**Background**
Crews who inspect quays, dams, piles and hulls send divers down for work that is mostly looking. We supply these crews, and want a tethered underwater inspection vehicle that one person can carry to the edge and fly along a wall. We expect to build 60 a year.

**Goals**
- Work down to 100 m, in fresh and salt water.
- Hold 0.8 m/s ahead and 0.4 m/s sideways, staying level and facing the wall.
- Run 1.5 h at a mean draw of 96 W. Energy is carried on board, at 14.4 V to suit the crews' chargers, and renewed on the quay without tools.
- Give lit HD video, sonar images, the distance to the wall, acoustic bearings from two hydrophones, and a satellite fix at the surface.
- Come up by itself when power or tether is lost. The drives must also stop at the surface unit's stop button.

**Constraints**
- Fit a transport case of 650 x 500 x 260 mm inside; weigh no more than 11 kg.
- Survive being lifted out by the tether, with a snatch of 780 N.
- Tether, as the crews own it: 4.5 mm, two signal pairs and no power. It ends in a moulded eye, 12 mm thick, for an M8 screw, with a separate 8 mm tail to a four-contact plug.
- Sonar, as the crews own it: face 92 x 32 mm, 50 mm deep, 0.22 kg, four M4 threads in its back at 68 x 14 mm.
- Electronics sealed to IP68 at full depth.
- Parts and assembly up to €5,000 a vehicle, without sonar and tether; tooling up to €10,000 in all.

**Design reasoning**

**What the depth, the wall and the tether ask**

At 100 m the water presses with 10 bar, or 1 MPa. Ahead, I take 0.12 m² of frontal area with ducts and handle, and a drag coefficient of 0.9: ½ · 1025 · 0.9 · 0.12 · 0.8² = 35 N. Sideways at 0.4 m/s, 0.1 m² and a coefficient of 1 give 8 N. The 780 N snatch is the largest load on the structure outside the dry parts, so it needs a path of its own that misses the plug.

**A wet hull round small dry cans**

A dry hull would do away with most of the separate cans. But the outline of this one covers 0.077 m², so each half would carry 77 kN at depth. I let the hull flood. Two thin shells only streamline it, and the dry parts sit in round cans. The main can, with a 100 mm bore, sees 7.9 kN on its end.

**Seven thrusters for a level sweep**

Four thrusters could drive ahead, turn and climb, but the vehicle would have to turn away from the wall to move along it. A sideways tunnel through the middle would cross the pressure housing. So one thruster lies across the keel, two stand upright behind the batteries, and four push ahead.

The keel unit sits 0.2 m below the hull's centre, so 8 N sideways also rolls the vehicle with 1.6 N·m. The upright pair, 190 mm apart, answers with 8.4 N each, one up and one down. I expect 19 N from each small unit.

The upper two have room for a 90 mm bore; the rest have 66 mm. The large propeller should give 17 N for 0.2 N·m at 2,500 rpm, or 52 W. The small one needs 0.18 N·m at 4,000 rpm, or 75 W, for its 19 N. The four forward units add up to 2 · 17 · 0.97 + 2 · 19 · 0.94 = 69 N at standstill. Keeping the hull level leaves an estimated 55 N.

**A motor that runs wet**

A dry motor needs a shaft seal against 10 bar, seven times over. I flood the motor instead. The stator is dipped in epoxy, the magnets are coated, and the 3.9 mm stainless shaft runs in two plastic bushes. An outer rotor gives enough torque for direct drive: 0.027 N·m/A · 11 A = 0.3 N·m at peak, against 0.2 rated. One motor serves all seven units. Blades without camber push alike both ways, 1.2 mm clear of the duct. The bushes will wear in silty water, so they are cheap and replaceable.

**One plate takes the knocks and the tether**

Everything is fixed to a 12 mm HDPE plate between the shells, whose edge is also the hull's belt. A 5 mm aluminium plate of this outline would weigh 0.65 kg in water and cost some 0.8 litre of foam to carry; HDPE floats. It creeps under screws, so 22 steel inserts take the screws of the forward thrusters' arms, stalks, docks and saddles, and the handle and the keel thruster's arm are bolted right through.

The tether's eye sits on an M8 wing screw at the handle's apex. The handle, 25 mm HDPE, passes the snatch to four M5 bolts, 195 N each if shared evenly. The tail runs on in a slack loop to its socket on a bar between the upper pods. I estimate that the eye lifts 7 mm in a snatch; the loop has to cover that.

**Cans for 10 bar**

The housing is a 6061 tube with a 2 mm wall. Hoop stress is 1 · 104 / (2 · 2) = 26 MPa, so buckling decides. A long tube would collapse at 2E/(1−ν²) · (t/D)³ = 1.2 MPa, which is too close. This one is 150 mm long with a stiff flange at each end, and the short-tube formula gives about 7 MPa. Each cap has two O-rings of 3 mm cord, squeezed by 17%.

The camera's 6 mm acrylic window sees about 1.24 · (22/6)² = 17 MPa. The battery cases are acetal, which neither corrodes nor conducts; at the grip grooves their wall is 3.2 mm and the hoop stress 9 MPa. I trust their flat ends least, and a flooded lithium pack can burn, so these are 12 mm thick. Ends of 8 mm would keep only 5 under the valve's recess, which could see 1.24 · (27/5)² = 36 MPa, and some 72 at the hole: more than acetal bears. The 9 mm that are left see 1.24 · (27/9)² = 11 MPa, or some 22 at the hole. The caps at the other end keep 9 mm round the socket's hole too.

**Energy that comes off without a tool**

Cells inside the main housing would mean opening its seals on the quay. Two separate packs slide in from behind and are held by a latch and a thumb screw. Four 21700 cells in a square need a circle of 21.4 · √2 + 21 = 51.3 mm, which sets the 54 mm bore. Two packs of 72 Wh give 144 / 96 = 1.5 h. The controller limits each to 12.5 A, or 360 W together, so not all thrusters can push fully at once.

**Floating up in both waters**

Rigid foam of 200 kg/m³ fills the free room under the shells, most of it high; two stainless ballast plates lie in the chin. The vehicle displaces about 9.4 litres, so salt water lifts it 9.4 · 0.025 = 0.24 kg more than fresh. Nine thin plates of 27 g each in water, under one thumb screw at the keel, make up that difference.

**Forming, sintering and turning sixty sets**

Injection moulds for two shells would use up the tooling money. Vacuum-formed ASA needs only simple tools, and asks for a 4° draft and for openings routed afterwards. Frame, handle and floats are routed from sheet. Ducts, propellers, arms, cups and docks are laser-sintered PA12: no tools, left and right hands at no extra cost, 0.2 mm of play a side, and a reamed seat where each bearing tube is pressed in. The metal cans, rotor bases and bearing tubes are turned from 6061 and hard-anodised, with a zinc anode on each housing cap. Both caps are the same piece.

Speed controllers, video computer, modem, camera module, sensors, cell packs, stators and penetrators are bought.

**Leads, assembly and service**

Every lead to the housing ends in a potted M10 penetrator, which passes a plain port in a cap and is held by a nut inside. Motor leads are laid sideways into open slots, so a stator comes out with its lead whole. The lower cap plugs itself in: two pins find their guide before any contact meets, and no lead is plugged by hand inside the tube.

The frame is filled first, then the back shell, the four forward thrusters and the handle go on. The closed housing is laid in through a hatch. The front shell, batteries and trim plates come last. To reach the housing, the two heave brackets and the hatch come off by eight screws, then the straps.

One tether pair feeds a relay through the stop button. The button, a pulled plug or a cut tether opens the main switch; lamps and camera stay on.

**Check against the brief**

- Depth 100 m and IP68: to be tested, every can at 1.5 MPa. The battery ends are the weak spot.
- 0.8 m/s ahead: to be tested; about 55 N at standstill, before the guards' loss, against 35 N of drag. The tether comes on top: at a drag coefficient of 1.2, each metre across the flow adds ½ · 1025 · 1.2 · 0.0045 · 0.8² = 1.8 N, and 0.4 N at the sideways speed. Some 11 m would use up the 20 N between, and less will do, since the guards and the speed itself cost thrust. The length that may trail has to be worked out before release; if crews need more, the forward thrusters must grow.
- 0.4 m/s sideways, level: to be tested. The upper pods cover about a third of each heave bore, which costs lift; the guards, and the packs that reach 9 mm over the bore's edge, cost some more.
- 1.5 h at 96 W and 14.4 V: not met in use; new, full packs give just 1.5 h, with no reserve for losses, cold water or ageing. It takes a third pack: 216 Wh last 1.5 h even at two thirds of their capacity. Its room has to be worked out: the full shells must grow by some 0.55 litre, 0.34 for the pack and 0.21 for foam to carry its 0.51 kg, and the upper cap must free a port.
- Energy renewed without tools: met for two packs; the third has to come out the same way.
- Lit video, sonar images, wall distance, acoustic bearings, satellite fix: all have their units on board; bearings and the fix in waves to be tested. The satellite receiver sits in the handle's apex.
- Comes up by itself: to be trimmed in a tank; estimated at about 0.14 kg light in both waters. The third pack would use that up without its foam. Nor does the estimate count the tether still hanging on the vehicle: I have to ask the crews for its weight in water, and add foam if it sinks.
- Stop button and lost tether: to be tested with the surface unit; the relay on the power board provides for both.
- Case: met as drawn, 552 x 450 x 233 mm over tether eye, stalks and ducts; to be measured again with larger shells, which have 27 mm of depth to spare.
- Mass: to be weighed with the third pack. It is about 9 kg now; about 9.5 kg with leads and trim plates, which leaves 1.5 kg. The pack takes about 0.5 kg of that; dock and larger shells have to share the rest.
- Snatch of 780 N: to be tested on handle and loop.
- Crews' tether and sonar: met. An M8 wing screw holds the 12 mm eye, and a four-contact socket takes the plug. The sonar has a slot of 93 x 33 mm and four M4 screws at 68 x 14 mm.
- Cost and tooling: not costed; quotes for parts, assembly and forming tools have to be set against €5,000 and €10,000 before release. One motor for all units, formed shells, sintered pieces and like end caps serve them.

The thrusters arm only when the depth sensor is under water. But it still is when the vehicle floats and a hand reaches for the handle. So every duct has guards at both ends that keep fingers off the blades: rings 1.2 mm thick, sintered in one piece with the duct behind the propeller and with the motor base before it. Their slots narrow to under 5 mm, and the blades turn 10 mm or more behind that; ISO 13857 asks for 10 mm behind slots of up to 6. The rings cover about a fifth of each bore. The thrust they cost has to be measured, and taken off for both speeds.

The model that follows has no third pack yet, and that holds up its release.

design.py (build123d, millimetres) builds the pieces and their assembly, and ends with product, the parts list, where each made piece names the folder of its shop programs. Its other words: bodies: what moves as one, the first standing still; joins: how the copies of a body hold; joints: a tree, each at 0 in the pose drawn; cables: drawn only; order: each copy with the way it comes from, and how far; show: about six seconds of the product at work; stands: false if it is held, hung or bolted down; mounted: what a wall, door or bench holds; carries: the load of its use; yearly: how many are made in a year; spec: the ratings, loads, sizes and flows of such a product; drives: what moves each axis; balances: it walks, flies, swims or balances. Part 1 of 4:

FILE: design.py
"""Tethered underwater inspection vehicle: seven ducted thrusters round a flooded hull, rated to 100 m."""

import functools
import math

from build123d import *

# It hangs by its handle: z up, the working face toward -y, the frame plate about y = 0. Places on the frame are (x, z).
# What is given for the right side is mirrored for the left. A corner (u, v, r) is rounded by r, or chamfered by -r.

SIDES = (1, -1)
LEAD_IN = 0.4
FIT = 0.2  # the play on each side of a sintered piece
CLEAR = {2.2: 2.6, 2.9: 3.3, 3: 3.4, 3.9: 4.5, 4: 4.5, 5: 5.5, 8: 9, 10: 10.2}  # clearance holes
PILOT = {2.2: 1.7, 2.9: 2.3, 3.9: 3}  # for thread-forming screws
WELL = {2.2: 5, 2.9: 6.4, 3: 6.4, 3.9: 8.5, 4: 8}  # room for head and driver
INSERT_L = 8  # heat-set inserts, M3 to M5
FRAME_INSERT = (8, 10, 6.4)  # self-tapping inserts M4: outside, length, pilot hole
SUNK_HEAD = 6.72  # ISO 10642 M3
TAPPED_M3, BATTERY_TAPPED, TRAY_TAPPED, CAN_TAPPED, LAMP_TAPPED, ANODE_TAPPED = (8, 10), (8.5, 10.5), (6.5, 7.5), (5.5, 7), (12.5, 16), (6, 7.2)  # blind holes: depth of thread and of drill

# Frame and shells
FRAME_T = 12
SEAM = FRAME_T / 2
RIM = [(0, 407), (23, 400), (45, 386), (64, 367), (81, 344), (105, 321), (134, 302), (157, 277), (169, 245), (172, 212), (164, 185),
       (144, 167), (120, 151), (101, 130), (89, 105), (69, 86), (39, 74), (0, 70)]  # top lobe, shoulder, cheek and chin
CROWN_Z = 237  # both domes are centred here
OVAL = (158, 169)  # half axes of the oval that the rim eases into toward the crown
SKIRT, DRAFT = 10, 4  # a straight, drafted skirt stands on the frame
FRONT_DEPTH, FRONT_FULL = 62, 2.1  # fullness: 2 is an ellipse, 4 nearly square
BROW = [(0, 203), (45, 207), (74, 207), (88, 192), (93, 172), (110, 156), (190, 148)]  # crease over the recessed chin
CHIN_DROP, BROW_RAMP = 0.28, 30
DISH_Z, DISH_R, DISH_RAMP, DISH_DEPTH = 312, 36, 12, 4  # shallow dish under the top recess
DECK_DEPTH, DECK_FULL = 68, (2.1, 2.8, 4.6)  # back shell, fullness toward top, flanks and chin
KEEL_RISE, KEEL_WIDTH, KEEL_TOP = 85, (24, 84), (296, 380)  # hump over the pressure housing
SHELL_SHEET = 4
WALL = {-1: 3.25, 1: 2.53}  # what forming leaves of the sheet, front and back
MERIDIANS, RINGS, POLE = 96, 34, 0.025
SHELL_GAP, SEAM_GAP = 0.8, 0.2  # round all that stands in an opening of a shell, and between its rim and the frame
AIR_SLOT, AIR_HOLE = (383, 9, 14), (397, 5)  # vents in the top lobe: z, width, height; z, diameter
BROW_SLOT, BROW_SLOT_W = [(17, 235), (32, 235)], 7  # a vent on each side of the status lamp
BACK_VENT_D = 10  # at the crown of the hatch
LEAD_WINDOW = (350, 64, 48)  # z, width, height: passes the upper leads, and a test pump down to the vent plug
KEEL_NOTCH, KEEL_NOTCH_TOP = (66, 96), 93  # width and depth: floods and drains the hull, and lays the trim weights bare
LEAD_HOLES, LEAD_HOLE_D, LEAD_SLIT = [(92, 141), (95, 171)], 18, 12  # the lower and heave leads are laid in from the hatch
HATCH = [(48, 98, 14), (72, 126, 14), (72, 234, 6), (58, 248, 6), (58, 326, 8)]  # over the pressure housing
HATCH_SEAT, HATCH_SCREW_X, BOSS_D = 132, 20, 13  # it is screwed to bosses on the housing's straps
FRAME_WINDOWS = [((41, 312), 32, 30), ((48, 124), 24, 22)]  # ways for leads and water
LUGS = [(30, 396), (124, 309), (171, 207), (86, 101)]  # on the rim
LUG_W, LUG_DEEP, LUG_R, LUG_CROWN, LUG_PLAY = 12, 14.5, 3.4, 24, 0.2
SHELL_SCREW_H, SHELL_PROUD = 6, 0.04  # over the frame; what a formed wall stands over its size
CHIN_PAD, CHEEK_PAD = ((55, 80), 48, 14), ((166, 188), 24, 15)  # place on the rim, length, height
PAD_BACK, PAD_TAB, RIM_PILOT = 44, 3, 11

# Thrusters: centre, axis toward the tail cone, and the way to the mount
UPPER = ((125, -30, 380), (0.21, -0.97, -0.15), (-1, 0, 0))
LOWER = ((153, 50, 130), (0.31, -0.94, -0.15), (-0.93, -0.32, 0.08))
KEEL = ((0, 31, 39), (-1, 0, 0), (0, 0, 1))
HEAVE = ((95, 122, 200), (0, 0, 1), (0, -1, 0))  # behind the batteries and over the lower jets
LARGE, SMALL = (104, 90), (78, 66)  # duct outside and bore
DUCT_L, DUCT_FLARE, DUCT_TAPER = 50, 2, 1.5
GUARD_T, GUARD_H, GUARD_Z, GUARD_SLOT = 1.2, 4, 20, 6  # finger guards: thickness and depth of the rings, their start behind the propeller, and the widest slot allowed
PAD_Z, PAD_W, PAD_RISE, PAD_PITCH, PAD_TONGUE = 14, 26, 3, 16, 4  # thruster pad: four M3 on a 16 square
PLATE_T, FOOT_T = 4, 10  # under a screw's head; of the feet that take knocks
TIP_GAP, BLADES, PITCH = 1.2, 3, 52  # number, pitch and section of the blades
BLADE = [(0, 22, 2.8), (0.35, 28, 2.2), (0.75, 30, 1.7), (1, 22, 1.4)]  # share of the span, chord, thickness
BLADE_ROOT = 11
# The flooded motor, along the thruster's axis
HUB_D, HUB_Z = 34, (-21, -13)
STRUT_T, STRUT_TIP, STRUT_SEAT = 4, (6.6, 9), 4  # tip block: width, reach; its seat under the duct's outside
SPIGOT_D, SPIGOT_H = 15, 1.5
TUBE_D, TUBE_END, STATOR_STOP_D, TUBE_ROOT_D, TUBE_PRESS = 10, 10, 12, 8, 0.08
STATOR_D, STATOR_Z, YOKE_D, TEETH, TOOTH_W, SHOE, SHOE_GAP = 23, (-9, 5), 13.6, 9, 2.4, 1.2, 1.6
COIL_R, COIL_T, COIL_END = (7, 10), 1.2, 2
MAGNETS, MAGNET_ARC, AIR_GAP, BOND = 12, 24, 0.4, 0.025
RING_D, RING_BORE, RING_NECK, RING_Z, RING_COAT = 30, 27.4, 26.6, (-11, 15), 0.05
ROTOR_Z, THRUST_D, END_PLAY = (11.2, 16), 8, 0.1
SHAFT_D, SHAFT_PRESS, SHAFT_PLAY, SHAFT_END, SHAFT_GROOVE = 4, 0.05, 0.1, -30, (3.4, 3)
BUSH_D, BUSH_L, BUSH_FLANGE, BUSH_T, BUSH_PRESS = 5.5, 4, 9.5, 0.75, 0.04  # the press closes the bore by as much, and leaves the shaft 0.06 of play
COLLAR_D, COLLAR_L = 10, 6
COLLAR_Z = HUB_Z[0] - BUSH_T - END_PLAY - COLLAR_L / 2
PROP_Z, TAIL_TIP, NOSE_TIP, PILOT_D = (-12, 19), 32, -39, 8
PROP_SCREW_R, PROP_SCREW_Z, NOSE_SCREW_R, NOSE_SCREW_Z = 9, 21.5, 11.8, -23.5
FLUSH_D, VENT_SLOT = 3.5, (3, 2)  # air leaves the rotor by two holes and the nose by a slot, and water runs through the motor
LEAD_D, LEAD_R, BEND = 4.5, 10.8, 3.1  # three cores of 0.75 mm2; every lead bends at 3.1 diameters
LEAD_BEND = BEND * LEAD_D
LEAD_SLOT = 4.2  # the lead is squeezed sideways through this into base, nose cone and pod, with stator and penetrator on its ends
POD = [(-21, 17), (-48, 16), (-76, 16.5), (-103, 21), (-123, 24), (-138, 18), (-147, 0)]  # z, radius
POD_EXIT = -99
STAY_TOP, STAY_FOOT, STAY_Y = (80, 369), (67, 308), (100, 110)  # a stay from each pod's ear down to the dock
TIE_AT, TIE_TILT, TIE_SIZE, SOCKET_HOLE = (0, 100, 380), 15, (146, 28, 8), 12.5
SOCKET_SLOT = 8  # from the hole to the bar's back edge: passes the potted pigtail, on which the nut is captive
TIE_SCREWS, EAR_T = [(x, y) for x in (-65, 65) for y in (-7, 7)], 10
UPPER_ROOT, UPPER_KNEE, UPPER_FEET = (45, 376), (47, -30, 378), [(27, 368), (50, 357)]
ARM_W, ARM_T = 17, 15
LOWER_ROOT, TONGUE_L, TONGUE_W, LOWER_REACH = (106, 137), 20, 18, 12
LOWER_FOOT, LOWER_SCREW = [(-7, 20, 3), (-30, 22, 5), (-33, 7, 4)], (-25, 16)  # outward of the rim, and to each side along it
LOWER_RIB = (8, 8)  # width and height: it runs between the pad's screws, and carries a knock on the duct into the neck
KEEL_FEET, KEEL_ARM_T, KEEL_FOOT = [(-36, 95), (18, 95)], 8, (-44, 26, 103, 12)  # foot: from x, to x, top, thickness; the feet of all arms lie under the shells
HEAVE_POST_X, HEAVE_POST, BRACKET_T, BRACKET_PITCH = 142, (15, 32), 4.76, 18
HEAVE_POST_TOP, BRACKET_REACH = HEAVE[0][1] - SMALL[0] / 2 - PAD_RISE - BRACKET_T, HEAVE_POST_X - HEAVE[0][0]

# Handle, tether and stalks
HANDLE_Y = (50, 75)
HANDLE_OUT = [(32, 550, 14), (160, 415, 60), (186, 368, 25), (183, 335, 20), (146, 285, 20), (152, 249, 8)]
HANDLE_IN = [(133, 246, 8), (124, 282, 10), (166, 340, 10), (167, 362, 12), (141, 398, 30), (112, 432, 9), (98, 437, 14), (74, 466, 14), (70, 476, 9), (35, 513, 12)]
HANDLE_ROUND = 3
HANDLE_GROOVE, HANDLE_GROOVE_SIZE = [(37, 533), (129, 429), (152, 402), (174, 368)], (6, 2)  # down the front of each leg
HANDLE_BOLTS = [(134, 279), (141, 257)]  # through dock and frame
EYE, EYE_SLEEVE, EYE_PRESS = (0, 528), (11, 24, 16), 0.1  # its sleeve nut: outside, length, head
EYE_D, EYE_T, EYE_OFFSET, EYE_NOSE = 30, 12, 7, 24
TETHER_D, TAIL_D, PIGTAIL_D = 4.5, 8, 4
TAIL_LOOP = [(52, 81, 521), (52, 132, 513), (0, 132, 502)]  # behind the apex: 120 of slack, where a snatch lifts the eye by 7
# Satellite receiver and compass lie flush in the handle's apex: out of the water when the vehicle is afloat, and far from the motor currents
GNSS_Z, GNSS_BODY, GNSS_EARS, GNSS_SCREW_X, GNSS_GROOVE = (539, 550), (24, 20), (46, 8), 18, 3.2  # body and ears: width, and depth from the handle's back
GNSS_WAY = ([(14, 539), (14, 510)], [(7, 504), (-8, 499), (-23, 491), (-41, 480), (-59, 468)],
            [(-69, 464), (-82, 463), (-97, 448), (-98, 433)])  # its lead: in a groove, slack under the apex, and in a groove again
STALK_Z, STALK_ROOT, STALK_W = 241, 148, 15
STALK_HEAD = [(211.5, 215, 4), (212, 219, 8), (213.5, 228, 10.3), (214.5, 241, 10.5), (214, 260, 10.5)]  # x, z, radius
STALK_FOOT, STALK_FEET = [(158, 21, 5), (147, 21, 4), (147, 11, 3), (136, 4, 3)], [(152.5, STALK_Z + k * 16) for k in SIDES]
HYDROPHONE_D, HYDROPHONE_L, HYDROPHONE_LEAN, HYDROPHONE_STUB = 21, 25, 7, (13, 8)
THIN_D, POTTING = 3, 0.5  # sensor and lamp leads; room for the resin round a potted unit

# The face: recesses, central module and what stands in them
SIDE_RECESS = [(87, 284, 9), (83, 256, 20), (91, 233, 25), (92, 207, 25), (100, 182, 12), (118, 180, 14), (155, 207, 9), (141, 232, 14), (135, 259, 25), (113, 281, 25)]
TOP_RECESS = [(34, 354, 20), (49, 338, 9), (38, 322, 14), (22, 314, 10), (11, 298, 12)]
MOUTH = [(86, 224, 3.3), (62, 207, 10), (62, 178, 30), (45, 150, 40), (33, 127, 30), (28, 100, 18)]
CUP_PROUD, CUP_RIM, CUP_T, CUP_SLOPE = 1, 3, 3, 0.8
SIDE_FLOOR, TOP_FLOOR = -31, -42  # depth of the recesses, and what stands in them
DOCK_WELL, SIDE_WELL, TOP_WELLS = (116, 255), (112, 192), [(-27, 337), (27, 337)]
LAMP_AT, SOUNDER_AT, CAMERA_AT, STATUS_AT = (117, 218), (0, 319), (0, 141), (0, CROWN_Z)
LAMP_D, LAMP_L, LAMP_FLANGE, LAMP_BORE, LAMP_FLOOR = 31, 38, (35, 3), 19, 29  # insides of lamps and camera
LAMP_THREAD, LAMP_LIP, LAMP_WINDOW, LAMP_WAY = 28, 22, (26, 4), 5
LAMP_SCREW_R = 12.5  # three screws through the frame hold each lamp against the pin spanner
CAMERA_D, CAMERA_L, CAMERA_BORE, CAMERA_FLOOR = 54, 40, 38, 6
CAMERA_THREAD, CAMERA_LIP, CAMERA_WINDOW, CAMERA_BEZEL_D = 52, 44, (48, 6), 60
CAMERA_PORT_Z, CAMERA_FLAT, CAMERA_SEAT, CAMERA_SCREW_R, CAMERA_BOARD_R = 17, 25, 21, 23, 12
CAMERA_WELL = (30, 24)  # the bore is narrower to this height, which gives the port its length of thread
PORT_CORD, PORT_LIP_H, PORT_THREAD_L, PORT_RELIEF, PORT_UNDERCUT, BEZEL_LIP, BEZEL_GAP = 2, 1.6, 7, 2, 0.8, 3, 0.5  # both ports: face seal under a ring nut of pitch 1
PIN_HOLE, LAMP_PINS, CAMERA_PINS = (2, 1.8), 26, 45  # a pin spanner turns the bezels from outside: its holes
CAMERA_NOTCH, CAMERA_SOCKET, CORE_D = (8.5, 8), (0, 12.5), 1.5  # the lead's cores come up through a notch to a socket beside the lens
SOUNDER_L, SOUNDER_EXIT, FITTING_WAY = 49, 7, 18  # a hole of 18 in the frame passes a lead with its penetrator
SONAR_Z, SONAR_SIZE, SONAR_SCREWS, SONAR_EXIT = 200, (92, 32, 50), [(x, z) for x in (-34, 34) for z in (-7, 7)], (-38, 17)
COWL_R, COWL_CROWN, COWL_T, COWL_RINGS = 170, (-57, 180), 4, (33.5, 38)
SONAR_RINGS = (46, 54)  # the rings round the camera run on over the sonar
COWL_LEGS, LEG_D = [(-54, 196), (54, 196), (0, 105)], 8
STATUS_D, STATUS_L, STATUS_TOP = 11, 22, -69

# Pressure housing
HOUSING_Y, HOUSING_Z = 65, (140, 290)
HOUSING_BORE, HOUSING_D, FLANGE_D, FLANGE_L, RIB = 100, 104, 116, 12, (110, 4)
CAP_T, CAP_SPIGOT, CAP_POCKET, CAP_PLAY, CAP_PCD = 10, 16, 91, 0.08, 109
CAP_FACE, CAP_RIM = 92, 5  # full thickness under the fittings, half of it under the screws
CAP_CORD, CAP_ROOT, CAP_GROOVE, CAP_GROOVES = 3, 95, 4, (4.5, 10.5)
PORTS, PORT_R, PORT_M = 10, 34, 10  # plain ports for M10 fittings with a nut inside, and one in the middle
PENETRATOR_FLANGE, PENETRATOR_AF, PENETRATOR_HEX, PENETRATOR_H, PENETRATOR_BORE, PENETRATOR_SEAL, POTTED_L = (17, 2.5), 12, 6, 14, 6.5, (11, 1.5), 8
PORT_NUT = (14, 3)  # across flats, and high: a slotted socket of 20 outside goes between its neighbours
SHANK_L, SHORT_SHANK, VALVE_H = CAP_T + PORT_NUT[1] + 1, 13, 5
ANODE_AT, ANODE_SIZE, ANODE_STUD = (17, 0), (12, 16), 5  # on the outside of each cap, in a blind hole: across flats and length; its M4 stud
SADDLE_W, SADDLE_Z, SADDLE_TOP, SADDLE_FEET, STRAP_T, STRAP_EAR = 16, (160, 221), 48, 36, 4, 62
HOUSING_L, RIB_Z = HOUSING_Z[1] - HOUSING_Z[0], SADDLE_Z[0] + SADDLE_W / 2 + 3 * FIT - HOUSING_Z[0]
STRAP_SEAT, LINER_T, LINER_SQUEEZED = SADDLE_TOP + 6, 1.5, 1.2  # the ears seat on the saddle, and a rubber liner grips the tube
TRAY_T, TRAY_W, TRAY_L, TRAY_TAB, TRAY_SCREWS = 3.04, 84, 136, (9, 20, 18.5), [(-14.5, 13), (14.5, 13)]
TRAY_WINDOWS, TRAY_WINDOW, TRAY_NOTCH = (-48, -96), (52, 42), (42, 10)  # under the upper cap; they let the air round, and the notch passes the plug carrier
GUIDE_T, GUIDE_H, GUIDE_WEB, GUIDE_SCREWS = 4, 27, (35, 2), [(-31, 161), (31, 161)]  # its height over the lower cap's floor; inner radius and thickness of its web
# A bracket on each side holds the motors' socket against the push of its plug, and is cranked between the plug carrier and the power board's edge.
GUIDE_BRACKET_X, GUIDE_FOOT, GUIDE_CRANK = (22.5, 36), 15, (23, 30, 8, 12)  # from and to; its foot's lower edge; the crank's underside and top, and from where to where it runs
# The lower cap plugs itself in as it is pushed home. Places are from the housing's axis, heights from the cap's floor.
CARRIER = [(24.5, -17, 2), (24.5, -6, 2), (19.5, -3, 2), (19.5, 9, 4), (46, 12, 4), (40.5, 25.5, 6), (28, 38.5, 2)]
CARRIER_H, CARRIER_POST, CARRIER_SEAT = (16.5, 22), 10, 3  # its deck; its posts, and their thickness under a screw's head
GUIDE_PINS, GUIDE_PIN_D, GUIDE_PIN_H, GUIDE_PIN_TAPER = [(-38, 19), (38, 19)], 8, 48, (6, 3)  # they enter 5 before the spigot does, and 10 before any contact; length of the taper, and its tip
GUIDE_PIN_PLAY = 0.3  # on each side; the plugs' float bushes take it up
PLUG_BACK, EARS_T, EARS_W, EARS_BOSS = 17, 1.6, 7, 8.5  # where the cores enter both plugs; the ears that they are screwed down by, and the depth of the bosses under these
MOTOR_PLUG_Y, MOTOR_PLUG, MOTOR_EARS, MOTOR_SOCKET, MOTOR_SOCKET_H = 35, (35, 10, 35.5), 23, (39, 14), (25, 36, 46)  # 2 x 8 contacts at 4.2: width, depth, top; the socket's mouth, floor and top
SIGNAL_PLUG, SIGNAL_NOSE, SIGNAL_EARS, SIGNAL_SOCKET = (31, 7, 30.7), (30, 5.6, 37), 20, (33.6, 7.4, 10)  # 2 x 10 contacts at 3, as Molex Micro-Fit
MOTOR_CORE_D, LOGIC_CORE_D = 1.8, 2  # 0.75 mm2
LEAK_AT, LEAK_SIZE = (-1.5, 52), (8, 3)  # on the floor of the lower cap, 30 under the boards
BOARD_Z, BOARD_SIZE, BOARD_R, BOARD_T, STANDOFF_L = 221, (76, 100), 2, 1.6, 6
POWER_HOLES = [(x, y) for x in (-33, 33) for y in (-45, 45)]
CONTROL_HOLES = [(x, y) for x in (-33, 33) for y in (-34, 34)]
PILLAR_H, PLUG_H, EDGE_PLUG_H = 11, 8, 2.2  # the modules stand on stacking headers; a small plug's lead leaves at PLUG_H, or lies at EDGE_PLUG_H
BATTERY_PLUG, FEED_PADS, TETHER_PLUG, LINK_PLUG = (27, 38), [(-34, 12.5), (-28.5, 9), (-28.5, -9), (-34, -12.5)], (13, 0), (31, 0)  # on the power board
BATTERY_PEG = 7.5  # Molex Mega-Fit: the header's peg behind its mouth
CONTROL_PLUGS = {"hydrophone": (31, 22), "antenna": (-20, 43), "sounder": (0, 43), "status": (20, 43)}
SIGNAL_PLUG_Y = -(TRAY_T / 2 + STANDOFF_L + BOARD_T + SIGNAL_SOCKET[1] / 2)  # its socket lies on the control board's lower edge
LOGIC_PADS, LOGIC_PLUG, LOGIC_MOUTH = [(27, -17.2), (31.5, -17.2)], (-22.2, -44.5), 9  # the control board's supply: soldered to the power board, plugged into the other; the plug's mouth from its pins
LOGIC_PAD_HOLE, LOGIC_PEG, SIGNAL_PEG = 1.6, 4.3, (11.35, -45.3)  # Molex Micro-Fit: the supply header's peg ahead of its pins, and the place of the signal socket's
ESC_AT, ESC_SIZE, ESC_PITCH = [(0, 27), (0, -27)], (38, 38), (30.5, 30.5)
COMPUTER_AT, COMPUTER_SIZE, COMPUTER_PITCH, FAN = (0, 16), (48, 40), (41, 33), (25, 6)
MODEM_AT, MODEM_SIZE, MODEM_PITCH = (0, -22), (48, 28), (41, 21)

# Batteries, floats and trim
BATTERY_AT, BATTERY_Y, BATTERY_D, BATTERY_BORE, BATTERY_L, BATTERY_END = (95, 264), -14, 62, 54, 112, 12  # they reach through the frame, and 9 over the edge of the heave jets
BATTERY_LIP, BATTERY_SPIGOT, BATTERY_FLOOR, BATTERY_POCKET, BATTERY_SCREW_Z = 2, 26, 15.5, 42, 7.5
BATTERY_MOUTH, MOUTH_Z = 56, (11.5, 14.3)  # wider than the O-ring until past the screw holes; then a 20 degree lead-in
WELL_D, SOCKET_WELL, VALVE_WELL = 24, 6.5, 3  # the pack's socket is sunk in the cap, and the relief valve's nut in the case's end
BATTERY_CORD, BATTERY_ROOT, BATTERY_GROOVE, BATTERY_GROOVE_Z, BATTERY_PLAY = 2.5, 50, 3, 17, 0.05
GRIP_GROOVES, GRIP = (84, 90, 96), (3, 0.8)
CELL_D, CELL_L, CELL_PITCH, PACK_DISC, CUSHION_T = 21, 70, 21.4, 1, 3  # 21700 cells
CUSHION_GAP, CUSHION_CORNER = 12, 1  # the way for gas from the cells to the relief valve
PACK_BOARD, PEGS, PEG_D, PEG_DEEP = (24, 30, 3.5), [(0, -16.5), (0, 16.5)], 4, 4
DOCK_WALL, DOCK_PLAY, DOCK_PILOT, DOCK_FLOOR, DOCK_DRAIN, DOCK_FEET = 3, 0.4, 66.4, BATTERY_Y - 6, 24, [(104, 307), (128, 197), (141, 189)]
DOCK_BOSS = DOCK_FLOOR - 6.5  # the lamp cup is screwed to it
LATCH_AT, LATCH_REACH, LATCH_T = (90, 304), 17, 2.28
PLUG_D, PLUG_Z, PLUG_EARS, PIN_D, PIN_L, POWER_D = 20, (-5.5, 7.5), 16, 6, 12, 6
BALLAST, BALLAST_T, BALLAST_PLATES = [(7, 97, 3), (7, 109, 2), (66, 109, 3), (66, 95, 6), (42, 83, 30), (16, 80, 30)], 6.35, 2  # in the chin, in front of the frame
BALLAST_BOLTS = [*KEEL_FEET, (-54, 100), (54, 100)]
SHELF_W, WEIGHT_Y, WEIGHT_SIZE, WEIGHT_SCREW_Y, WEIGHTS = 20, 48, (62, 42, 1.52), 81, 9  # under the keel arm's shelf, 27 g each in water: nine for the sea, none for fresh water
# Floats are terraced to follow the shells: outlines (the first is the lowest terrace's, the last holds for the rest), heights of the terraces, screws, and channels in the underside (way, width, depth)
FLOAT_GAP, FLOAT_SEAT, FLOAT_WELL = 1.5, 14, 14
FRONT_FLOAT = ([[(11, 250, 6), (11, 226, 4), (89, 226, 3), (81, 250, 20), (81, 296, 8), (107, 296, 5), (107, 349), (53, 349, 3), (53, 333, 10), (41, 318, 12), (25, 310, 10), (14, 295, 8)]],
               (24, 28, 32, 36, 40, 44, 48, 52, 55), [(48, 248)],
               [([BATTERY_AT], DOCK_PILOT + 3, 15), ([(88, 274), (46, 312), (38, 330)], 16, 21.5), ([(110, 289), (79, 299), (50, 318)], 8, 21.5), ([(76, 295), (82, 290)], 12, 21.5), ([(84, 253)], 12, 21.5), ([(4, 244), (41, 306)], 8, 14)])
CORE_FLOAT_AT, CORE_FLOAT = (0, 264), (80, 62, 12)  # under the front float, in a window of the frame: width, height, corners
BROW_FLOAT = [(18, 410), (18, 360, 7), (38, 359, 7), (44, 349, 7), (51, 348, 3), (51, 334, 8), (40, 321, 10), (20, 312, 2), (20, 339, 19.5)]  # under the sounder's cup
BROW_FLOAT_T, BROW_FLOAT_SCREW = (18, 25, 31), (0, 364)
CHEEK_INSIDE = [(66, 143, 8), (70, 130, 3), (53, 136, 4), (53, 152, 7), (29.5, 152, 2), (22, 172.5, 26), (1, 172.5, 2), (1, 182.5, 2), (60, 182.5, 7)]  # its edge round the camera and under the sonar
CHEEK_FLOAT = ([[(60, 203, 6.5), (47.5, 203, 2), (47.5, 217.5, 7.5), (1, 217.5, 2), (1, 224.5, 2), (96, 224.5, 3), (96, 197, 20.5), (138, 197, 20.5), (138, 222, 2), (152, 214, 3), (152, 198, 6),
                 (175, 198), (175, 149), (128, 149), (92, 177, 8), *CHEEK_INSIDE],  # the lowest terrace reaches over the sonar and under the lamp's cup
                [(60, 201, 3), (87, 216, 3), (89, 192, 15), (99, 180, 2), (92, 177, 8), *CHEEK_INSIDE]],
               (20, 26, 32), [(62, 165)], [([(38, 184), (38, 150)], 12, 23.5)])
FLANK_TOP = [(59, 211, 3), (70, 211, 6), (70, 237, 2), (95, 222, 36), (121, 238, 3), (133, 238, 3), (133, 197, 7), (151, 197, 7), (151, 268, 2), (175, 268)]  # its edge along saddle and dock
FLANK_FLOAT = ([[*FLANK_TOP, (175, 132), (59, 132, 3)],  # the lowest terrace reaches down on both sides of the lamp's lead
                [*FLANK_TOP, (175, 158), (110, 158), (104, 183, 7), (80, 183, 6), (78, 173, 3), (59, 173, 3)]],
               (12, 18, 24, 30, 35, 39, 43, 46, 49, 53, 57), [(82, 200)],
               [([LAMP_AT], 34, 5), ([LAMP_AT, (103, 203), (93, 168), (71, 130)], 9, 21), ([*DOCK_FEET[1:], (HEAVE_POST_X, 198)], 17, 9), ([(163, 208), (152, 208)], 24, 11.5)])
TOP_OUTSIDE = [(0.5, 410), (112, 410), (112, 316), (60, 316, 3)]
TOP_FLOAT = ([[(0.5, 337, 2), *TOP_OUTSIDE, (58, 329, 8), (25, 329, 7), (25, 302, 3), (10, 302, 3), (10, 337, 6)], [(0.5, 339, 3), *TOP_OUTSIDE, (58, 339, 8)]],
             (14, 20, 26, 31, 35, 39, 42, 45, 52), [(38, 349)], [([(27, 388)], 24, 11.5)])
HATCH_FLOAT_Y, HATCH_FLOAT_Z, HATCH_PAD = (124, 128, 132, 136, 140, 143, 146, 148, 150, 154), (110, 312), (195, 24, 36)  # underside and terraces; it is bonded to a pad in the hatch (z, width, height)
SPINE_FLOAT, CRADLE_FLOAT = [(57, 66), (57, 95, 10), (43, 123, 3)], [(57, 64), (57, 9, 3)]  # half sections (x, y) round the housing
HOOP_FLOAT_T, HOOP_FLOAT_Z = 38, (174, 236)


# ------------------------------------------------------------------ shapes and places that many pieces use
UP, DOWN = (Align.CENTER, Align.CENTER, Align.MIN), (Align.CENTER, Align.CENTER, Align.MAX)


def outline(*corners):
    """A sketch through corners, with their radii and chamfers."""
    with BuildSketch() as sketch:
        Polygon(*(c[:2] for c in corners), align=None)
        for u, v, *edge in corners:
            if edge:
                (fillet if edge[0] > 0 else chamfer)(sketch.vertices().sort_by_distance((u, v, 0))[0], abs(edge[0]))
    return sketch.sketch


def section(*corners):
    """The half section (r, z) of a round piece, to be revolved about z."""
    return outline(*corners).moved(Plane.XZ.location)


def both_sides(half):
    """A closed outline from its right half; points on the centre line stand once."""
    return [*half, *((-x, *rest) for x, *rest in reversed(half) if x)]


def left_and_right(spots):
    return [(side * x, z) for side in SIDES for x, z in spots]


def across(y):
    """The plane at y, with x and z as its axes."""
    return Plane.XZ.offset(-y)


def prism(sketch, y0, y1, mode=Mode.ADD):
    """Extrudes a sketch in (x, z) from y0 to y1."""
    return extrude(sketch.moved(across(min(y0, y1)).location), amount=abs(y1 - y0), dir=(0, 1, 0), mode=mode)


def discs(spots, d):
    with BuildSketch() as sketch:
        with Locations(*spots):
            Circle(d / 2)
    return sketch.sketch


def panel(at, width, height, r):
    with BuildSketch() as sketch:
        with Locations(at):
            RectangleRounded(width, height, r)
    return sketch.sketch


def links(spots, width):
    """Round-ended bars from each spot to the next."""
    if len(spots) == 1:
        return discs(spots, width)
    with BuildSketch() as sketch:
        for a, b in zip(spots, spots[1:]):
            with Locations(((a[0] + b[0]) / 2, (a[1] + b[1]) / 2)):
                SlotCenterToCenter(math.dist(a, b), width, rotation=math.degrees(math.atan2(b[1] - a[1], b[0] - a[0])))
    return sketch.sketch


def grown(sketch, by):
    with BuildSketch() as larger:
        add(sketch)
        offset(amount=by)
    return larger.sketch


def seat(at, way):
    """Where a screw's head bears; way points out of its hole."""
    return Plane(at, z_dir=way).location


def from_front(spots, y):
    return [seat((x, y, z), (0, -1, 0)) for x, z in spots]


def from_back(spots, y):
    return [seat((x, y, z), (0, 1, 0)) for x, z in spots]


def bore(seats, d, depth):
    """Holes that go down from their seats."""
    with Locations(*seats):
        Cylinder(d / 2, depth, align=DOWN, mode=Mode.SUBTRACT)


def blind(seats, d, depth, drilled):
    """Tapped holes: the thread, and under it the tap drill's hole with its point."""
    drill_d = {3: 2.5, 4: 3.3, 10: 8.5}[d]
    point = drill_d / 2 * math.tan(math.radians(20))
    hole = Solid.revolve(section((0, 0), (d / 2, 0), (d / 2, -depth), (drill_d / 2, -depth), (drill_d / 2, -drilled), (0, -drilled - point)).face(), 360, Axis.Z)
    add([hole.moved(place) for place in seats], mode=Mode.SUBTRACT)


def sink(seats, d, depth, above):
    """Clearance holes for screws of size d, with room for head and driver above their seats."""
    bore(seats, CLEAR[d], depth)
    with Locations(*seats):
        Cylinder(WELL[d] / 2, above, align=UP, mode=Mode.SUBTRACT)


def countersink(seats, depth):
    """Holes for sunk M3 screws."""
    bore(seats, CLEAR[3], depth)
    with Locations(*(place * Pos(0, 0, 0.5) for place in seats)):
        Cone(0, SUNK_HEAD / 2 + 0.5, SUNK_HEAD / 2 + 0.5, align=DOWN, mode=Mode.SUBTRACT)


def rounded_way(corners, radius):
    """Points and directions along straight legs with round bends."""
    corners = [Vector(*corner) for corner in corners]
    legs = [(b - a).normalized() for a, b in zip(corners, corners[1:])]
    way = [(corners[0], legs[0])]
    for corner, u, v in zip(corners[1:], legs, legs[1:]):
        half = math.radians(u.get_angle(v)) / 2
        reach, middle = radius * math.tan(half), corner + (v - u).normalized() * radius * (1 / math.cos(half) - 1)
        way += [(corner - u * reach, u), *([(middle, (u + v).normalized())] if half > 0.3 else []), (corner + v * reach, v)]
    way.append((corners[-1], legs[-1]))
    return [step for step, after in zip(way, way[1:]) if (after[0] - step[0]).length > 0.5] + way[-1:]


def mirrored(part, plane=Plane.YZ):
    with BuildPart() as other:
        add(part)
        mirror(about=plane, mode=Mode.REPLACE)
    return other.part


def unit(given, side=1):
    """A thruster's frame: z toward the tail cone, x toward its mount."""
    at, axis, mount = (Vector(side * x, y, z) for x, y, z in given)
    axis = axis.normalized()
    return Plane(at, x_dir=mount - axis * mount.dot(axis), z_dir=axis).location


def pad_plane(duct):
    return Plane.YZ.offset(duct[0] / 2 + PAD_RISE).location * Pos(0, PAD_Z)


def pad_seats(duct, above=0.0):
    return [pad_plane(duct) * Pos(u * PAD_PITCH / 2, v * PAD_PITCH / 2, above) for u in SIDES for v in SIDES]


# ------------------------------------------------------------------ the skin of the hull
def ease(v, start, end):
    """0 at start, 1 at end, without a kink."""
    t = min(max((v - start) / (end - start), 0), 1)
    return t * t * (3 - 2 * t)


@functools.cache
def rim_curve():
    return Edge.make_spline([Vector(x, 0, z) for x, z in [*both_sides(RIM), RIM[0]]], [Vector(1, 0, 0)] * 2, scale=False)


def rim_frame(spot):
    """On the rim next to a spot: x points out of the hull, y is the vehicle's y."""
    curve = rim_curve()
    u = min((k / 2000 for k in range(1000)), key=lambda u: (rim_points(2000)[round(u * 2000)] - Vector(abs(spot[0]), 0, spot[1])).length)
    at, along, side = curve @ u, curve % u, math.copysign(1, spot[0])
    out = Vector(-along.Z * side, 0, along.X)
    return Plane((at.X * side, 0, at.Z), x_dir=out, z_dir=out.cross(Vector(0, 1, 0))).location


@functools.cache
def rim_points(count):
    return rim_curve().positions([k / count for k in range(count)])


def rim_sketch():
    return Sketch([Plane.XZ.to_local_coords(Face(Wire([rim_curve()])))])


@functools.cache
def brow_line():
    curve = Edge.make_spline([Vector(x, 0, z) for x, z in [*((-x, z) for x, z in BROW[:0:-1]), *BROW]])
    return [(p.X, p.Z) for p in curve.positions([k / 200 for k in range(100, 201)])]


def front_height(x, z, s, up):
    """Over the skirt, at s of the way from crown to rim."""
    line = brow_line()
    a, b = min(zip(line, line[1:]), key=lambda pair: math.dist(pair[0], (abs(x), z)))
    below = ((abs(x) - a[0]) * (b[1] - a[1]) - (z - a[1]) * (b[0] - a[0])) / math.dist(a, b)
    dome = (FRONT_DEPTH - SKIRT) * (1 - s ** FRONT_FULL) ** (1 / FRONT_FULL)
    return dome * (1 - CHIN_DROP * ease(below, -BROW_RAMP / 2, BROW_RAMP / 2)) - DISH_DEPTH * ease(math.hypot(x, z - DISH_Z), DISH_R, DISH_R - DISH_RAMP)


def back_height(x, z, s, up):
    full = DECK_FULL[1] + (DECK_FULL[0 if up > 0 else 2] - DECK_FULL[1]) * up * up
    keel = KEEL_RISE * ease(abs(x), *KEEL_WIDTH[::-1]) * ease(z, *KEEL_TOP[::-1])
    return (DECK_DEPTH - SKIRT + keel) * (1 - s ** full) ** (1 / full)


@functools.cache
def skin_net(side, inset=0.0):
    """Rings of points on the front (-1) or back (1) skin, or inset from it, from the seam to the crown."""
    if inset:
        net, rings = skin_net(side), []
        for i, ring in enumerate(net):
            inward = [b - a for a, b in zip(net[max(i - 1, 0)], net[min(i + 1, len(net) - 1)])]
            rings.append([p - (ring[(k + 1) % MERIDIANS] - ring[k - 1]).cross(inward[k]).normalized() * side * inset for k, p in enumerate(ring)])
        return rings
    height, crown, rim, net = front_height if side < 0 else back_height, Vector(0, 0, CROWN_Z), rim_points(MERIDIANS), []
    normals = [(rim_curve() % (k / MERIDIANS)).cross(Vector(0, 1, 0)) for k in range(MERIDIANS)]
    steps = [(1, h) for h in (0, SKIRT / 3, 2 * SKIRT / 3)] + [(1 - (1 - POLE) * (i / RINGS) ** 2.4 * (2.1 - 1.1 * i / RINGS), None) for i in range(RINGS + 1)]
    for s, level in steps:
        ring = []
        for point, normal in zip(rim, normals):
            way, reach = (point - crown).normalized(), (point - crown).length
            oval = 1 / math.hypot(way.X / OVAL[0], way.Z / OVAL[1])
            p = crown + way * s * (oval + (reach - oval) * s ** 1.5)
            h = SKIRT + height(p.X, p.Z, s, way.Z) if level is None else level
            ring.append(p - normal * h * s ** 3 * math.tan(math.radians(DRAFT)) + Vector(0, side * (SEAM + h), 0))
        net.append(ring)
    return net


@functools.cache
def skin(side, inset=0.0):
    """The solid under a skin."""
    rings = list(skin_net(side, inset))
    for end, level in ((0, side * SEAM), (-1, sum(p.Y for p in rings[-1]) / MERIDIANS)):
        rings[end] = [Vector(p.X, level, p.Z) for p in rings[end]]
    return Solid.make_loft([Wire([Edge.make_spline(ring, periodic=True, parameters=list(range(MERIDIANS + 1)))]) for ring in rings])


def skin_contour(side, level, inset):
    """The outline of the room under a skin, at a height over the frame."""
    points = []
    for meridian in list(zip(*skin_net(side, inset)))[::2]:
        heights = [side * p.Y - SEAM for p in meridian]
        i = next(i for i, h in enumerate(heights) if h >= level)
        p = meridian[i - 1] + (meridian[i] - meridian[i - 1]) * ((level - heights[i - 1]) / (heights[i] - heights[i - 1]))
        points.append(Vector(p.X, p.Z))
    return Sketch([Face(Wire([Edge.make_spline(points[::-1], periodic=True)]))])


def shell_screw_seats(side):
    lean = math.radians(DRAFT)
    at = (SHELL_PROUD - SHELL_SCREW_H * math.tan(lean), side * (SEAM + SHELL_SCREW_H), 0)
    return [rim_frame(lug) * seat(at, (math.cos(lean), side * math.sin(lean), 0)) for lug in left_and_right(LUGS)]


def on_rim(spot, u, w):
    """The place on the frame that lies u outward of the rim at a spot, and w along it."""
    p = (rim_frame(spot) * Pos(u, 0, w)).position
    return p.X, p.Z


def and_mirrored(sketch):
    with BuildSketch() as pair:
        add(sketch)
        mirror(about=Plane.YZ)
    return pair.sketch


# ------------------------------------------------------------------ shells and frame
def front_openings():
    with BuildSketch() as cut:
        add(and_mirrored(grown(outline(*SIDE_RECESS), SHELL_GAP)))
        add(grown(outline(*both_sides(TOP_RECESS)), SHELL_GAP))
        add(grown(outline(*both_sides(MOUTH)), SHELL_GAP))
        add(discs([STATUS_AT], STATUS_D + 2 * SHELL_GAP))
        add(and_mirrored(links([(UPPER_ROOT[0] - 2, UPPER_KNEE[2]), (UPPER[0][0], UPPER_KNEE[2])], ARM_W + 4 * SHELL_GAP)))
        add(and_mirrored(links(BROW_SLOT, BROW_SLOT_W)))
        add(panel((0, AIR_SLOT[0]), *AIR_SLOT[1:], 4))
        add(discs([(0, AIR_HOLE[0])], AIR_HOLE[1]))
    return cut.sketch


def dock_opening(gap):
    with BuildSketch() as room:
        add(discs([BATTERY_AT], BATTERY_D + 2 * (DOCK_PLAY + DOCK_WALL + gap)))
        add(grown(outline(LATCH_AT, STAY_FOOT, BATTERY_AT), 7 + gap))
    return room.sketch


def hatch_outline():
    with BuildSketch() as lid:
        add(outline(*both_sides(HATCH)))
        add(and_mirrored(dock_opening(SHELL_GAP)), mode=Mode.SUBTRACT)
    return lid.sketch


def back_openings():
    """Round the hatch, the batteries, the handle's feet, the heave posts and the leads"""
    with BuildSketch() as side:
        add(dock_opening(SHELL_GAP))
        add(links([HANDLE_BOLTS[0], HANDLE_BOLTS[1], (HANDLE_BOLTS[1][0] + 1, HANDLE_BOLTS[1][1] - 3)], 24))
        add(panel(heave_post_at(), HEAVE_POST[0] + 2 * SHELL_GAP, HEAVE_POST[1] + 2 * SHELL_GAP, 6 + SHELL_GAP))
        add(links(LEAD_HOLES, LEAD_HOLE_D))
        add(links([LEAD_HOLES[0], (HATCH[1][0] - LEAD_SLIT, LEAD_HOLES[0][1])], LEAD_SLIT))
    with BuildSketch() as cut:
        add(and_mirrored(side.sketch))
        add(panel((0, LEAD_WINDOW[0]), *LEAD_WINDOW[1:], 10))
        add(grown(outline(*both_sides(HATCH)), SHELL_GAP))
    return cut.sketch


def keel_notch():
    return panel((0, KEEL_NOTCH[1] / 2 - 2), KEEL_NOTCH[0], KEEL_NOTCH[1] + 4, 6)


def shell(side, openings):
    with BuildPart() as half:
        add(skin(side))
        add(skin(side, WALL[side]), mode=Mode.SUBTRACT)
        split(bisect_by=Plane((0, side * (SEAM + SEAM_GAP), 0), z_dir=(0, side, 0)))
        prism(openings, -200, 200, Mode.SUBTRACT)
        if side > 0:
            extrude(keel_notch(), amount=KEEL_NOTCH_TOP, mode=Mode.SUBTRACT)
        else:
            split(bisect_by=Plane((0, -SEAM - FRONT_DEPTH, 0), z_dir=(0, 1, 0)))  # the crown is flat round the status lamp
        bore([place * Pos(0, 0, 1) for place in shell_screw_seats(side)], CLEAR[3], WALL[side] + 2)
    return half.part


def make_front_shell():
    return shell(-1, front_openings())


def make_back_shell():
    return shell(1, back_openings())


def hatch_screws():
    return [(side * HATCH_SCREW_X, z) for z in SADDLE_Z for side in SIDES]


def make_hatch():
    """Lies flush in the back shell; with it off, the pressure housing lifts out"""
    with BuildPart() as hatch:
        add(skin(1))
        add(skin(1, WALL[1]), mode=Mode.SUBTRACT)
        prism(hatch_outline(), 0, 200, Mode.INTERSECT)
        inside = SEAM + DECK_DEPTH + KEEL_RISE - WALL[1] + 0.4
        prism(discs(hatch_screws(), BOSS_D), HATCH_SEAT, inside)
        prism(panel((0, HATCH_PAD[0]), *HATCH_PAD[1:], 4), HATCH_FLOAT_Y[-1], inside)
        sink(from_back(hatch_screws(), HATCH_SEAT + PLATE_T), 4, PLATE_T, 30)
        bore(from_back([(0, CROWN_Z)], 200), BACK_VENT_D, 200)
    return hatch.part


def lug_outline(play=0.0):
    near = WALL[-1] + LUG_PLAY
    return panel((-(near + LUG_DEEP) / 2, 0), LUG_DEEP - near + 2 * play, LUG_W + 2 * play, LUG_R + play)


@functools.cache
def make_shell_lug():
    """Passes through the frame and ties the two shells together"""
    lean, top = math.tan(math.radians(DRAFT)), SEAM + SKIRT + 0.5
    face = {side: [(LUG_CROWN - WALL[side] - LUG_PLAY - (y - SEAM) * lean, side * y) for y in (SEAM, top)] for side in SIDES}
    with BuildPart() as lug:
        prism(lug_outline(), -top, SEAM)
        prism(panel((-LUG_DEEP / 2 - 1, 0), LUG_DEEP + 2, LUG_W + 3, LUG_R), SEAM, top)  # the shoulder
        chamfer(lug.faces().sort_by(Axis.Y)[0].edges(), LEAD_IN)
        crown = outline((0, -top), face[-1][1], face[-1][0], (face[-1][0][0], SEAM), face[1][0], face[1][1], (0, top))
        revolve(crown.moved(Pos(-LUG_CROWN, 0)), Axis((-LUG_CROWN, 0, 0), (0, 1, 0)), mode=Mode.INTERSECT)
        bore([rim_frame(LUGS[0]).inverse() * shell_screw_seats(side)[0] for side in SIDES], PILOT[2.9], LUG_DEEP + 3)
    return lug.part


def lower_feet():
    return [on_rim(LOWER_ROOT, LOWER_SCREW[0], k * LOWER_SCREW[1]) for k in SIDES]


def plug_screws(side=1):
    return [(side * (BATTERY_AT[0] + k * PLUG_EARS / 2 ** 0.5), BATTERY_AT[1] + k * PLUG_EARS / 2 ** 0.5) for k in SIDES]


def saddle_screws():
    return [(side * SADDLE_FEET, z) for z in SADDLE_Z for side in SIDES]


def camera_screws():
    return [(CAMERA_AT[0] + u * CAMERA_SCREW_R, CAMERA_AT[1] + v * CAMERA_SCREW_R) for u, v in ((1, 0), (-1, 0), (0, -1))]


def lamp_screws():
    """From the lamp's axis."""
    return [(place.position.X, place.position.Y) for place in PolarLocations(LAMP_SCREW_R, 3, 90).local_locations]


def lamp_screw_spots():
    return [(x + u, z + v) for x, z in left_and_right([LAMP_AT]) for u, v in lamp_screws()]


def sonar_screws():
    return [(x, SONAR_Z + z) for x, z in SONAR_SCREWS]


def pad_screw_seats(pad, side=1):
    spot, length, _ = pad
    spots = [on_rim(spot, 0, k * (length / 2 - 6)) for k in SIDES]
    return [rim_frame((side * x, z)) * seat((PAD_TAB - 1, 0, 0), (1, 0, 0)) for x, z in spots]


def frame_inserts():
    """The places of the inserts that lie flush with the front, and with the back. Whatever takes thrust or a knock is screwed to these, and seats on them."""
    return left_and_right([*UPPER_FEET, *lower_feet(), *STALK_FEET]), [*saddle_screws(), *left_and_right(DOCK_FEET)]


def frame_holes():
    """The round holes, by diameter."""
    front, back = frame_inserts()
    return {PILOT[3.9]: [*left_and_right([SIDE_WELL]), *TOP_WELLS, *FLOAT_SCREWS[-1], *FLOAT_SCREWS[1]], CLEAR[3]: [*COWL_LEGS, *camera_screws(), *lamp_screw_spots()], CLEAR[4]: sonar_screws(),
            CLEAR[5]: [*left_and_right(HANDLE_BOLTS), *BALLAST_BOLTS], FRAME_INSERT[2]: front + back}


def frame_ways():
    """Windows, and the slots in the edge for the tongues of stalks and lower arms."""
    with BuildSketch() as ways:
        for lug in LUGS:
            place = rim_frame(lug)
            add(lug_outline(LUG_PLAY).moved(Pos(place.position.X, place.position.Z) * Rot(0, 0, math.degrees(math.atan2(place.x_axis.direction.Z, place.x_axis.direction.X)))))
        add(panel((STALK_ROOT + 16, STALK_Z), 40, STALK_W + 2 * FIT, 4))
        add(outline(*((*on_rim(LOWER_ROOT, u, k * (TONGUE_W / 2 + FIT)), 4) for u, k in ((-TONGUE_L, 1), (-TONGUE_L, -1), (15, -1), (15, 1)))))
        add(discs([LAMP_AT, (SOUNDER_AT[0], SOUNDER_AT[1] + SOUNDER_EXIT)], FITTING_WAY))
        add(discs([BATTERY_AT], DOCK_PILOT + 2 * FIT))
        add(panel(CORE_FLOAT_AT, *CORE_FLOAT))
        for at, width, height in FRAME_WINDOWS:
            add(panel(at, width, height, 8))
    return and_mirrored(ways.sketch)


def make_frame():
    """Its edge is the belt between the shells. Inside them the plate carries every group"""
    with BuildPart() as frame:
        prism(rim_sketch(), -SEAM, SEAM)
        prism(frame_ways(), -SEAM, SEAM, Mode.SUBTRACT)
        for d, spots in frame_holes().items():
            bore(from_back(spots, SEAM), d, FRAME_T)
        bore([place for pad in (CHIN_PAD, CHEEK_PAD) for side in SIDES for place in pad_screw_seats(pad, side)], PILOT[2.9], RIM_PILOT)
    return frame.part

def rim_pad(pad):
    """A bumper that is screwed to the frame's edge and lies along the back shell."""
    spot, length, height = pad
    place = rim_frame(spot)
    profile = outline((-12, 1 - SEAM), (PAD_TAB + 1, 1 - SEAM, 1.5), (PAD_TAB + 1, SEAM + 2, 4), (height, PAD_BACK - 20, 10), (height, PAD_BACK, 7), (-12, PAD_BACK))
    with BuildPart() as bumper:
        extrude(profile, amount=length / 2, both=True)
        prism(outline((-14, -length / 2), (height - 5, -length / 2, 5), (height, 0, length / 1.5), (height - 5, length / 2, 5), (-14, length / 2)), -SEAM, PAD_BACK, Mode.INTERSECT)
    with BuildPart() as fitted:
        add(bumper.part.moved(place))
        prism(rim_sketch(), -SEAM, PAD_BACK + 1, Mode.SUBTRACT)
        sink(pad_screw_seats(pad), 2.9, PAD_TAB, height)
    return fitted.part


@functools.cache
def make_chin_pad_right():
    return rim_pad(CHIN_PAD)


def make_chin_pad_left():
    return mirrored(make_chin_pad_right())


@functools.cache
def make_cheek_pad_right():
    return rim_pad(CHEEK_PAD)


def make_cheek_pad_left():
    return mirrored(make_cheek_pad_right())


# ------------------------------------------------------------------ thrusters
def strut_screw_seats(duct):
    return [Rot(0, 0, 45 + 90 * k) * seat((duct[0] / 2 - STRUT_SEAT / 2, 0, sum(HUB_Z) / 2), (1, 0, 0)) for k in range(4)]


def nose_screw_seats():
    return [seat((0, k * NOSE_SCREW_R, NOSE_SCREW_Z), (0, 0, -1)) for k in SIDES]


def prop_screw_seats(z=PROP_SCREW_Z):
    return [Pos(k * PROP_SCREW_R, 0, z) for k in SIDES]


def flush_holes(z):
    return [Pos(0, k * PROP_SCREW_R, z) for k in SIDES]


def vent_slot():
    extrude(panel((0, 0), 2 * HUB_D, VENT_SLOT[0], 1).moved(Pos(0, 0, HUB_Z[0])), amount=-VENT_SLOT[1], mode=Mode.SUBTRACT)


def guard(duct, on_hub):
    """Rings between hub and duct that keep fingers out, on eight spokes from the hub or from the duct."""
    room = (duct[1] + DUCT_FLARE - HUB_D) / 2
    count = math.ceil((room - GUARD_SLOT) / (GUARD_SLOT + GUARD_T))
    rings = [HUB_D / 2 + (k + 1) * (room + GUARD_T) / (count + 1) for k in range(count)]
    near, far = (HUB_D / 2 - 1, rings[-1] - GUARD_T / 2) if on_hub else (rings[0] - GUARD_T / 2, duct[1] / 2 + DUCT_FLARE + 0.5)
    with BuildSketch() as grid:
        for r in reversed(rings):
            Circle(r)
            Circle(r - GUARD_T, mode=Mode.SUBTRACT)
        with PolarLocations((near + far) / 2, 8):
            Rectangle(far - near, GUARD_T)
        if on_hub:
            with Locations(((near + far) / 2, 0)):
                Rectangle(far - near, LEAD_SLOT + 2 * GUARD_T)  # the lead's slot parts this spoke in two
    return grid.sketch


def ducted(duct):
    """A short nozzle with two like pads a quarter turn apart: either one takes the arm. Its guard lies behind the propeller."""
    outer, inner, end = duct[0] / 2, duct[1] / 2, DUCT_L / 2
    with BuildPart() as nozzle:
        revolve(section((0, -end), (outer, -end, 2), (outer, 0, 60), (outer - DUCT_TAPER, end, 1.3), (0, end)), Axis.Z)
        for turn in (0, 90):
            pad = panel((0, PAD_TONGUE / 2), PAD_W, PAD_W + PAD_TONGUE, 6)
            extrude(pad.moved(Rot(0, 0, turn) * pad_plane(duct)), amount=-(outer - inner) - PAD_RISE - 2)
        flare = inner + DUCT_FLARE
        revolve(section((0, -end), (flare, -end), (inner, 8 - end, 20), (inner, end - 10, 30), (flare, end), (flare, end + 10), (0, end + 10)), Axis.Z, mode=Mode.SUBTRACT)
        for k in range(4):  # pockets for the strut tips, open toward the nose
            revolve(section((inner - 1, -end), (outer - STRUT_SEAT, -end), (outer - STRUT_SEAT, HUB_Z[1]), (inner - 1, HUB_Z[1])).moved(Rot(0, 0, 45 + 90 * k - pocket_angle(duct) / 2)),
                    Axis.Z, pocket_angle(duct), mode=Mode.SUBTRACT)
        sink(strut_screw_seats(duct), 2.2, STRUT_SEAT, 4)
        bore([Rot(0, 0, turn) * place for turn in (0, 90) for place in pad_seats(duct)], 4, 14)
        upright(guard(duct, False), GUARD_Z, GUARD_Z + GUARD_H)
    return nozzle.part


def pocket_angle(duct):
    return 2 * math.degrees(math.asin((STRUT_TIP[0] / 2 + FIT) / (duct[1] / 2)))


@functools.cache
def make_large_duct():
    return ducted(LARGE)


@functools.cache
def make_small_duct():
    return ducted(SMALL)


def lead_way():
    """Room for the motor lead, which bends out sideways between base and nose cone."""
    centre = Plane.XZ.location * Pos(LEAD_R + LEAD_BEND, HUB_Z[1] - 1)
    return Solid.make_torus(LEAD_BEND, LEAD_D / 2 + 0.4, major_angle=100).moved(centre * Rot(0, 0, 174))


def lead_slot():
    """Opens the lead's way outward, through the base with its guard and the rim of the nose cone."""
    slot = outline((LEAD_R, HUB_Z[1]), (LEAD_R, HUB_Z[1] - 1 - LEAD_BEND, LEAD_BEND), (LEAD_R + HUB_D, HUB_Z[1] - 1 - LEAD_BEND), (LEAD_R + HUB_D, HUB_Z[1]))
    prism(slot, -LEAD_SLOT / 2, LEAD_SLOT / 2, Mode.SUBTRACT)


def motor_base(duct):
    """Hub, four struts and the guard before the propeller"""
    reach, thick = duct[0] / 2 - STRUT_SEAT - FIT, HUB_Z[1] - HUB_Z[0]
    with BuildPart() as base:
        with Locations((0, 0, sum(HUB_Z) / 2)), PolarLocations(reach - STRUT_TIP[1] / 2, 4, 45):
            Box(STRUT_TIP[1], STRUT_TIP[0], thick)
        for turn in (45, 135):
            with BuildSketch(Plane.YZ.rotated((0, 0, turn))):
                with Locations((0, sum(HUB_Z) / 2)):
                    SlotOverall(thick - 0.6, STRUT_T, rotation=90)
            extrude(amount=reach - STRUT_TIP[1] + 0.5, both=True)
        Cylinder(reach, DUCT_L, mode=Mode.INTERSECT)
        rear, pocket = HUB_Z[0] - SPIGOT_H, COLLAR_D / 2 + 0.7
        revolve(section((0, HUB_Z[0]), (pocket, HUB_Z[0]), (pocket, rear), (SPIGOT_D / 2, rear, -LEAD_IN), (SPIGOT_D / 2, HUB_Z[0]), (HUB_D / 2, HUB_Z[0]), (HUB_D / 2, HUB_Z[1]), (0, HUB_Z[1])), Axis.Z)
        upright(guard(duct, True), HUB_Z[0] + 0.2, HUB_Z[0] + 0.2 + GUARD_H)
        bore([Pos(0, 0, HUB_Z[1])], TUBE_ROOT_D, thick)
        vent_slot()
        bore(strut_screw_seats(duct), PILOT[2.2], 10)
        bore(nose_screw_seats(), PILOT[2.2], 12)
        if duct == LARGE:  # its lead runs straight on through the pod
            bore([Pos(LEAD_R, 0, HUB_Z[1])], LEAD_D + 0.8, 12)
            extrude(links([(LEAD_R, 0), (duct[1] / 2, 0)], LEAD_SLOT).moved(Pos(0, 0, HUB_Z[1])), amount=-thick, mode=Mode.SUBTRACT)
        else:
            add(lead_way(), mode=Mode.SUBTRACT)
            lead_slot()
    return base.part


@functools.cache
def make_large_motor_base():
    return motor_base(LARGE)


@functools.cache
def make_small_motor_base():
    return motor_base(SMALL)


@functools.cache
def make_bearing_tube():
    """Carries the stator and both bushes; its knurled root is pressed into the motor base"""
    root, seat_r = (TUBE_ROOT_D + TUBE_PRESS) / 2, TUBE_D / 2 - BOND
    with BuildPart() as tube:
        revolve(section((BUSH_D / 2, HUB_Z[0]), (root, HUB_Z[0], -LEAD_IN), (root, HUB_Z[1]), (STATOR_STOP_D / 2, HUB_Z[1]), (STATOR_STOP_D / 2, STATOR_Z[0]),
                        (seat_r, STATOR_Z[0]), (seat_r, TUBE_END, -LEAD_IN), (BUSH_D / 2, TUBE_END)), Axis.Z)
    return tube.part


@functools.cache
def make_stator():
    """A lamination stack with nine teeth, their coils and the ring that joins them in star, dipped in epoxy"""
    stack, low = STATOR_Z[1] - STATOR_Z[0], STATOR_Z[0] - COIL_END
    with BuildPart() as coil:
        with BuildSketch(Plane.YZ.offset(COIL_R[0])), Locations((0, sum(STATOR_Z) / 2)):
            RectangleRounded(TOOTH_W + 2 * COIL_T, stack + 2 * COIL_END, COIL_END)
        extrude(amount=COIL_R[1] - COIL_R[0])
    with BuildPart() as stator:
        with BuildSketch(Plane.XY.offset(STATOR_Z[0])):
            Circle(STATOR_D / 2)
            Circle(STATOR_D / 2 - SHOE, mode=Mode.SUBTRACT)
            with PolarLocations(STATOR_D / 2, TEETH, 180 / TEETH):
                Rectangle(3 * SHOE, SHOE_GAP, mode=Mode.SUBTRACT)
            with PolarLocations(STATOR_D / 2 - SHOE / 2, TEETH):
                Rectangle(STATOR_D / 4, TOOTH_W, align=(Align.MAX, Align.CENTER))
            Circle(YOKE_D / 2)
            Circle(TUBE_D / 2, mode=Mode.SUBTRACT)
        extrude(amount=stack)
        with PolarLocations(0, TEETH):
            add(coil.part)
        revolve(section((COIL_R[0] + 0.6, low - 0.5), (COIL_R[1] + 1, low - 0.5), (COIL_R[1] + 1, low + 0.5), (COIL_R[0] + 0.6, low + 0.5)), Axis.Z)
    return stator.part


@functools.cache
def make_magnet():
    inner, outer = STATOR_D / 2 + AIR_GAP, RING_BORE / 2 - RING_COAT - BOND
    with BuildPart() as magnet:
        revolve(section((inner, STATOR_Z[0]), (outer, STATOR_Z[0]), (outer, STATOR_Z[1]), (inner, STATOR_Z[1])), Axis.Z, MAGNET_ARC)
    return magnet.part


@functools.cache
def make_rotor_ring():
    """Magnetic stainless back iron, epoxy-coated all over against salt water; the magnets stop on its step"""
    with BuildPart() as ring:
        revolve(section((RING_BORE / 2, RING_Z[0], -0.3), (RING_D / 2, RING_Z[0], -0.3), (RING_D / 2, RING_Z[1], -0.3), (RING_NECK / 2, RING_Z[1], -0.3),
                        (RING_NECK / 2, STATOR_Z[1]), (RING_BORE / 2, STATOR_Z[1])), Axis.Z)
    return ring.part
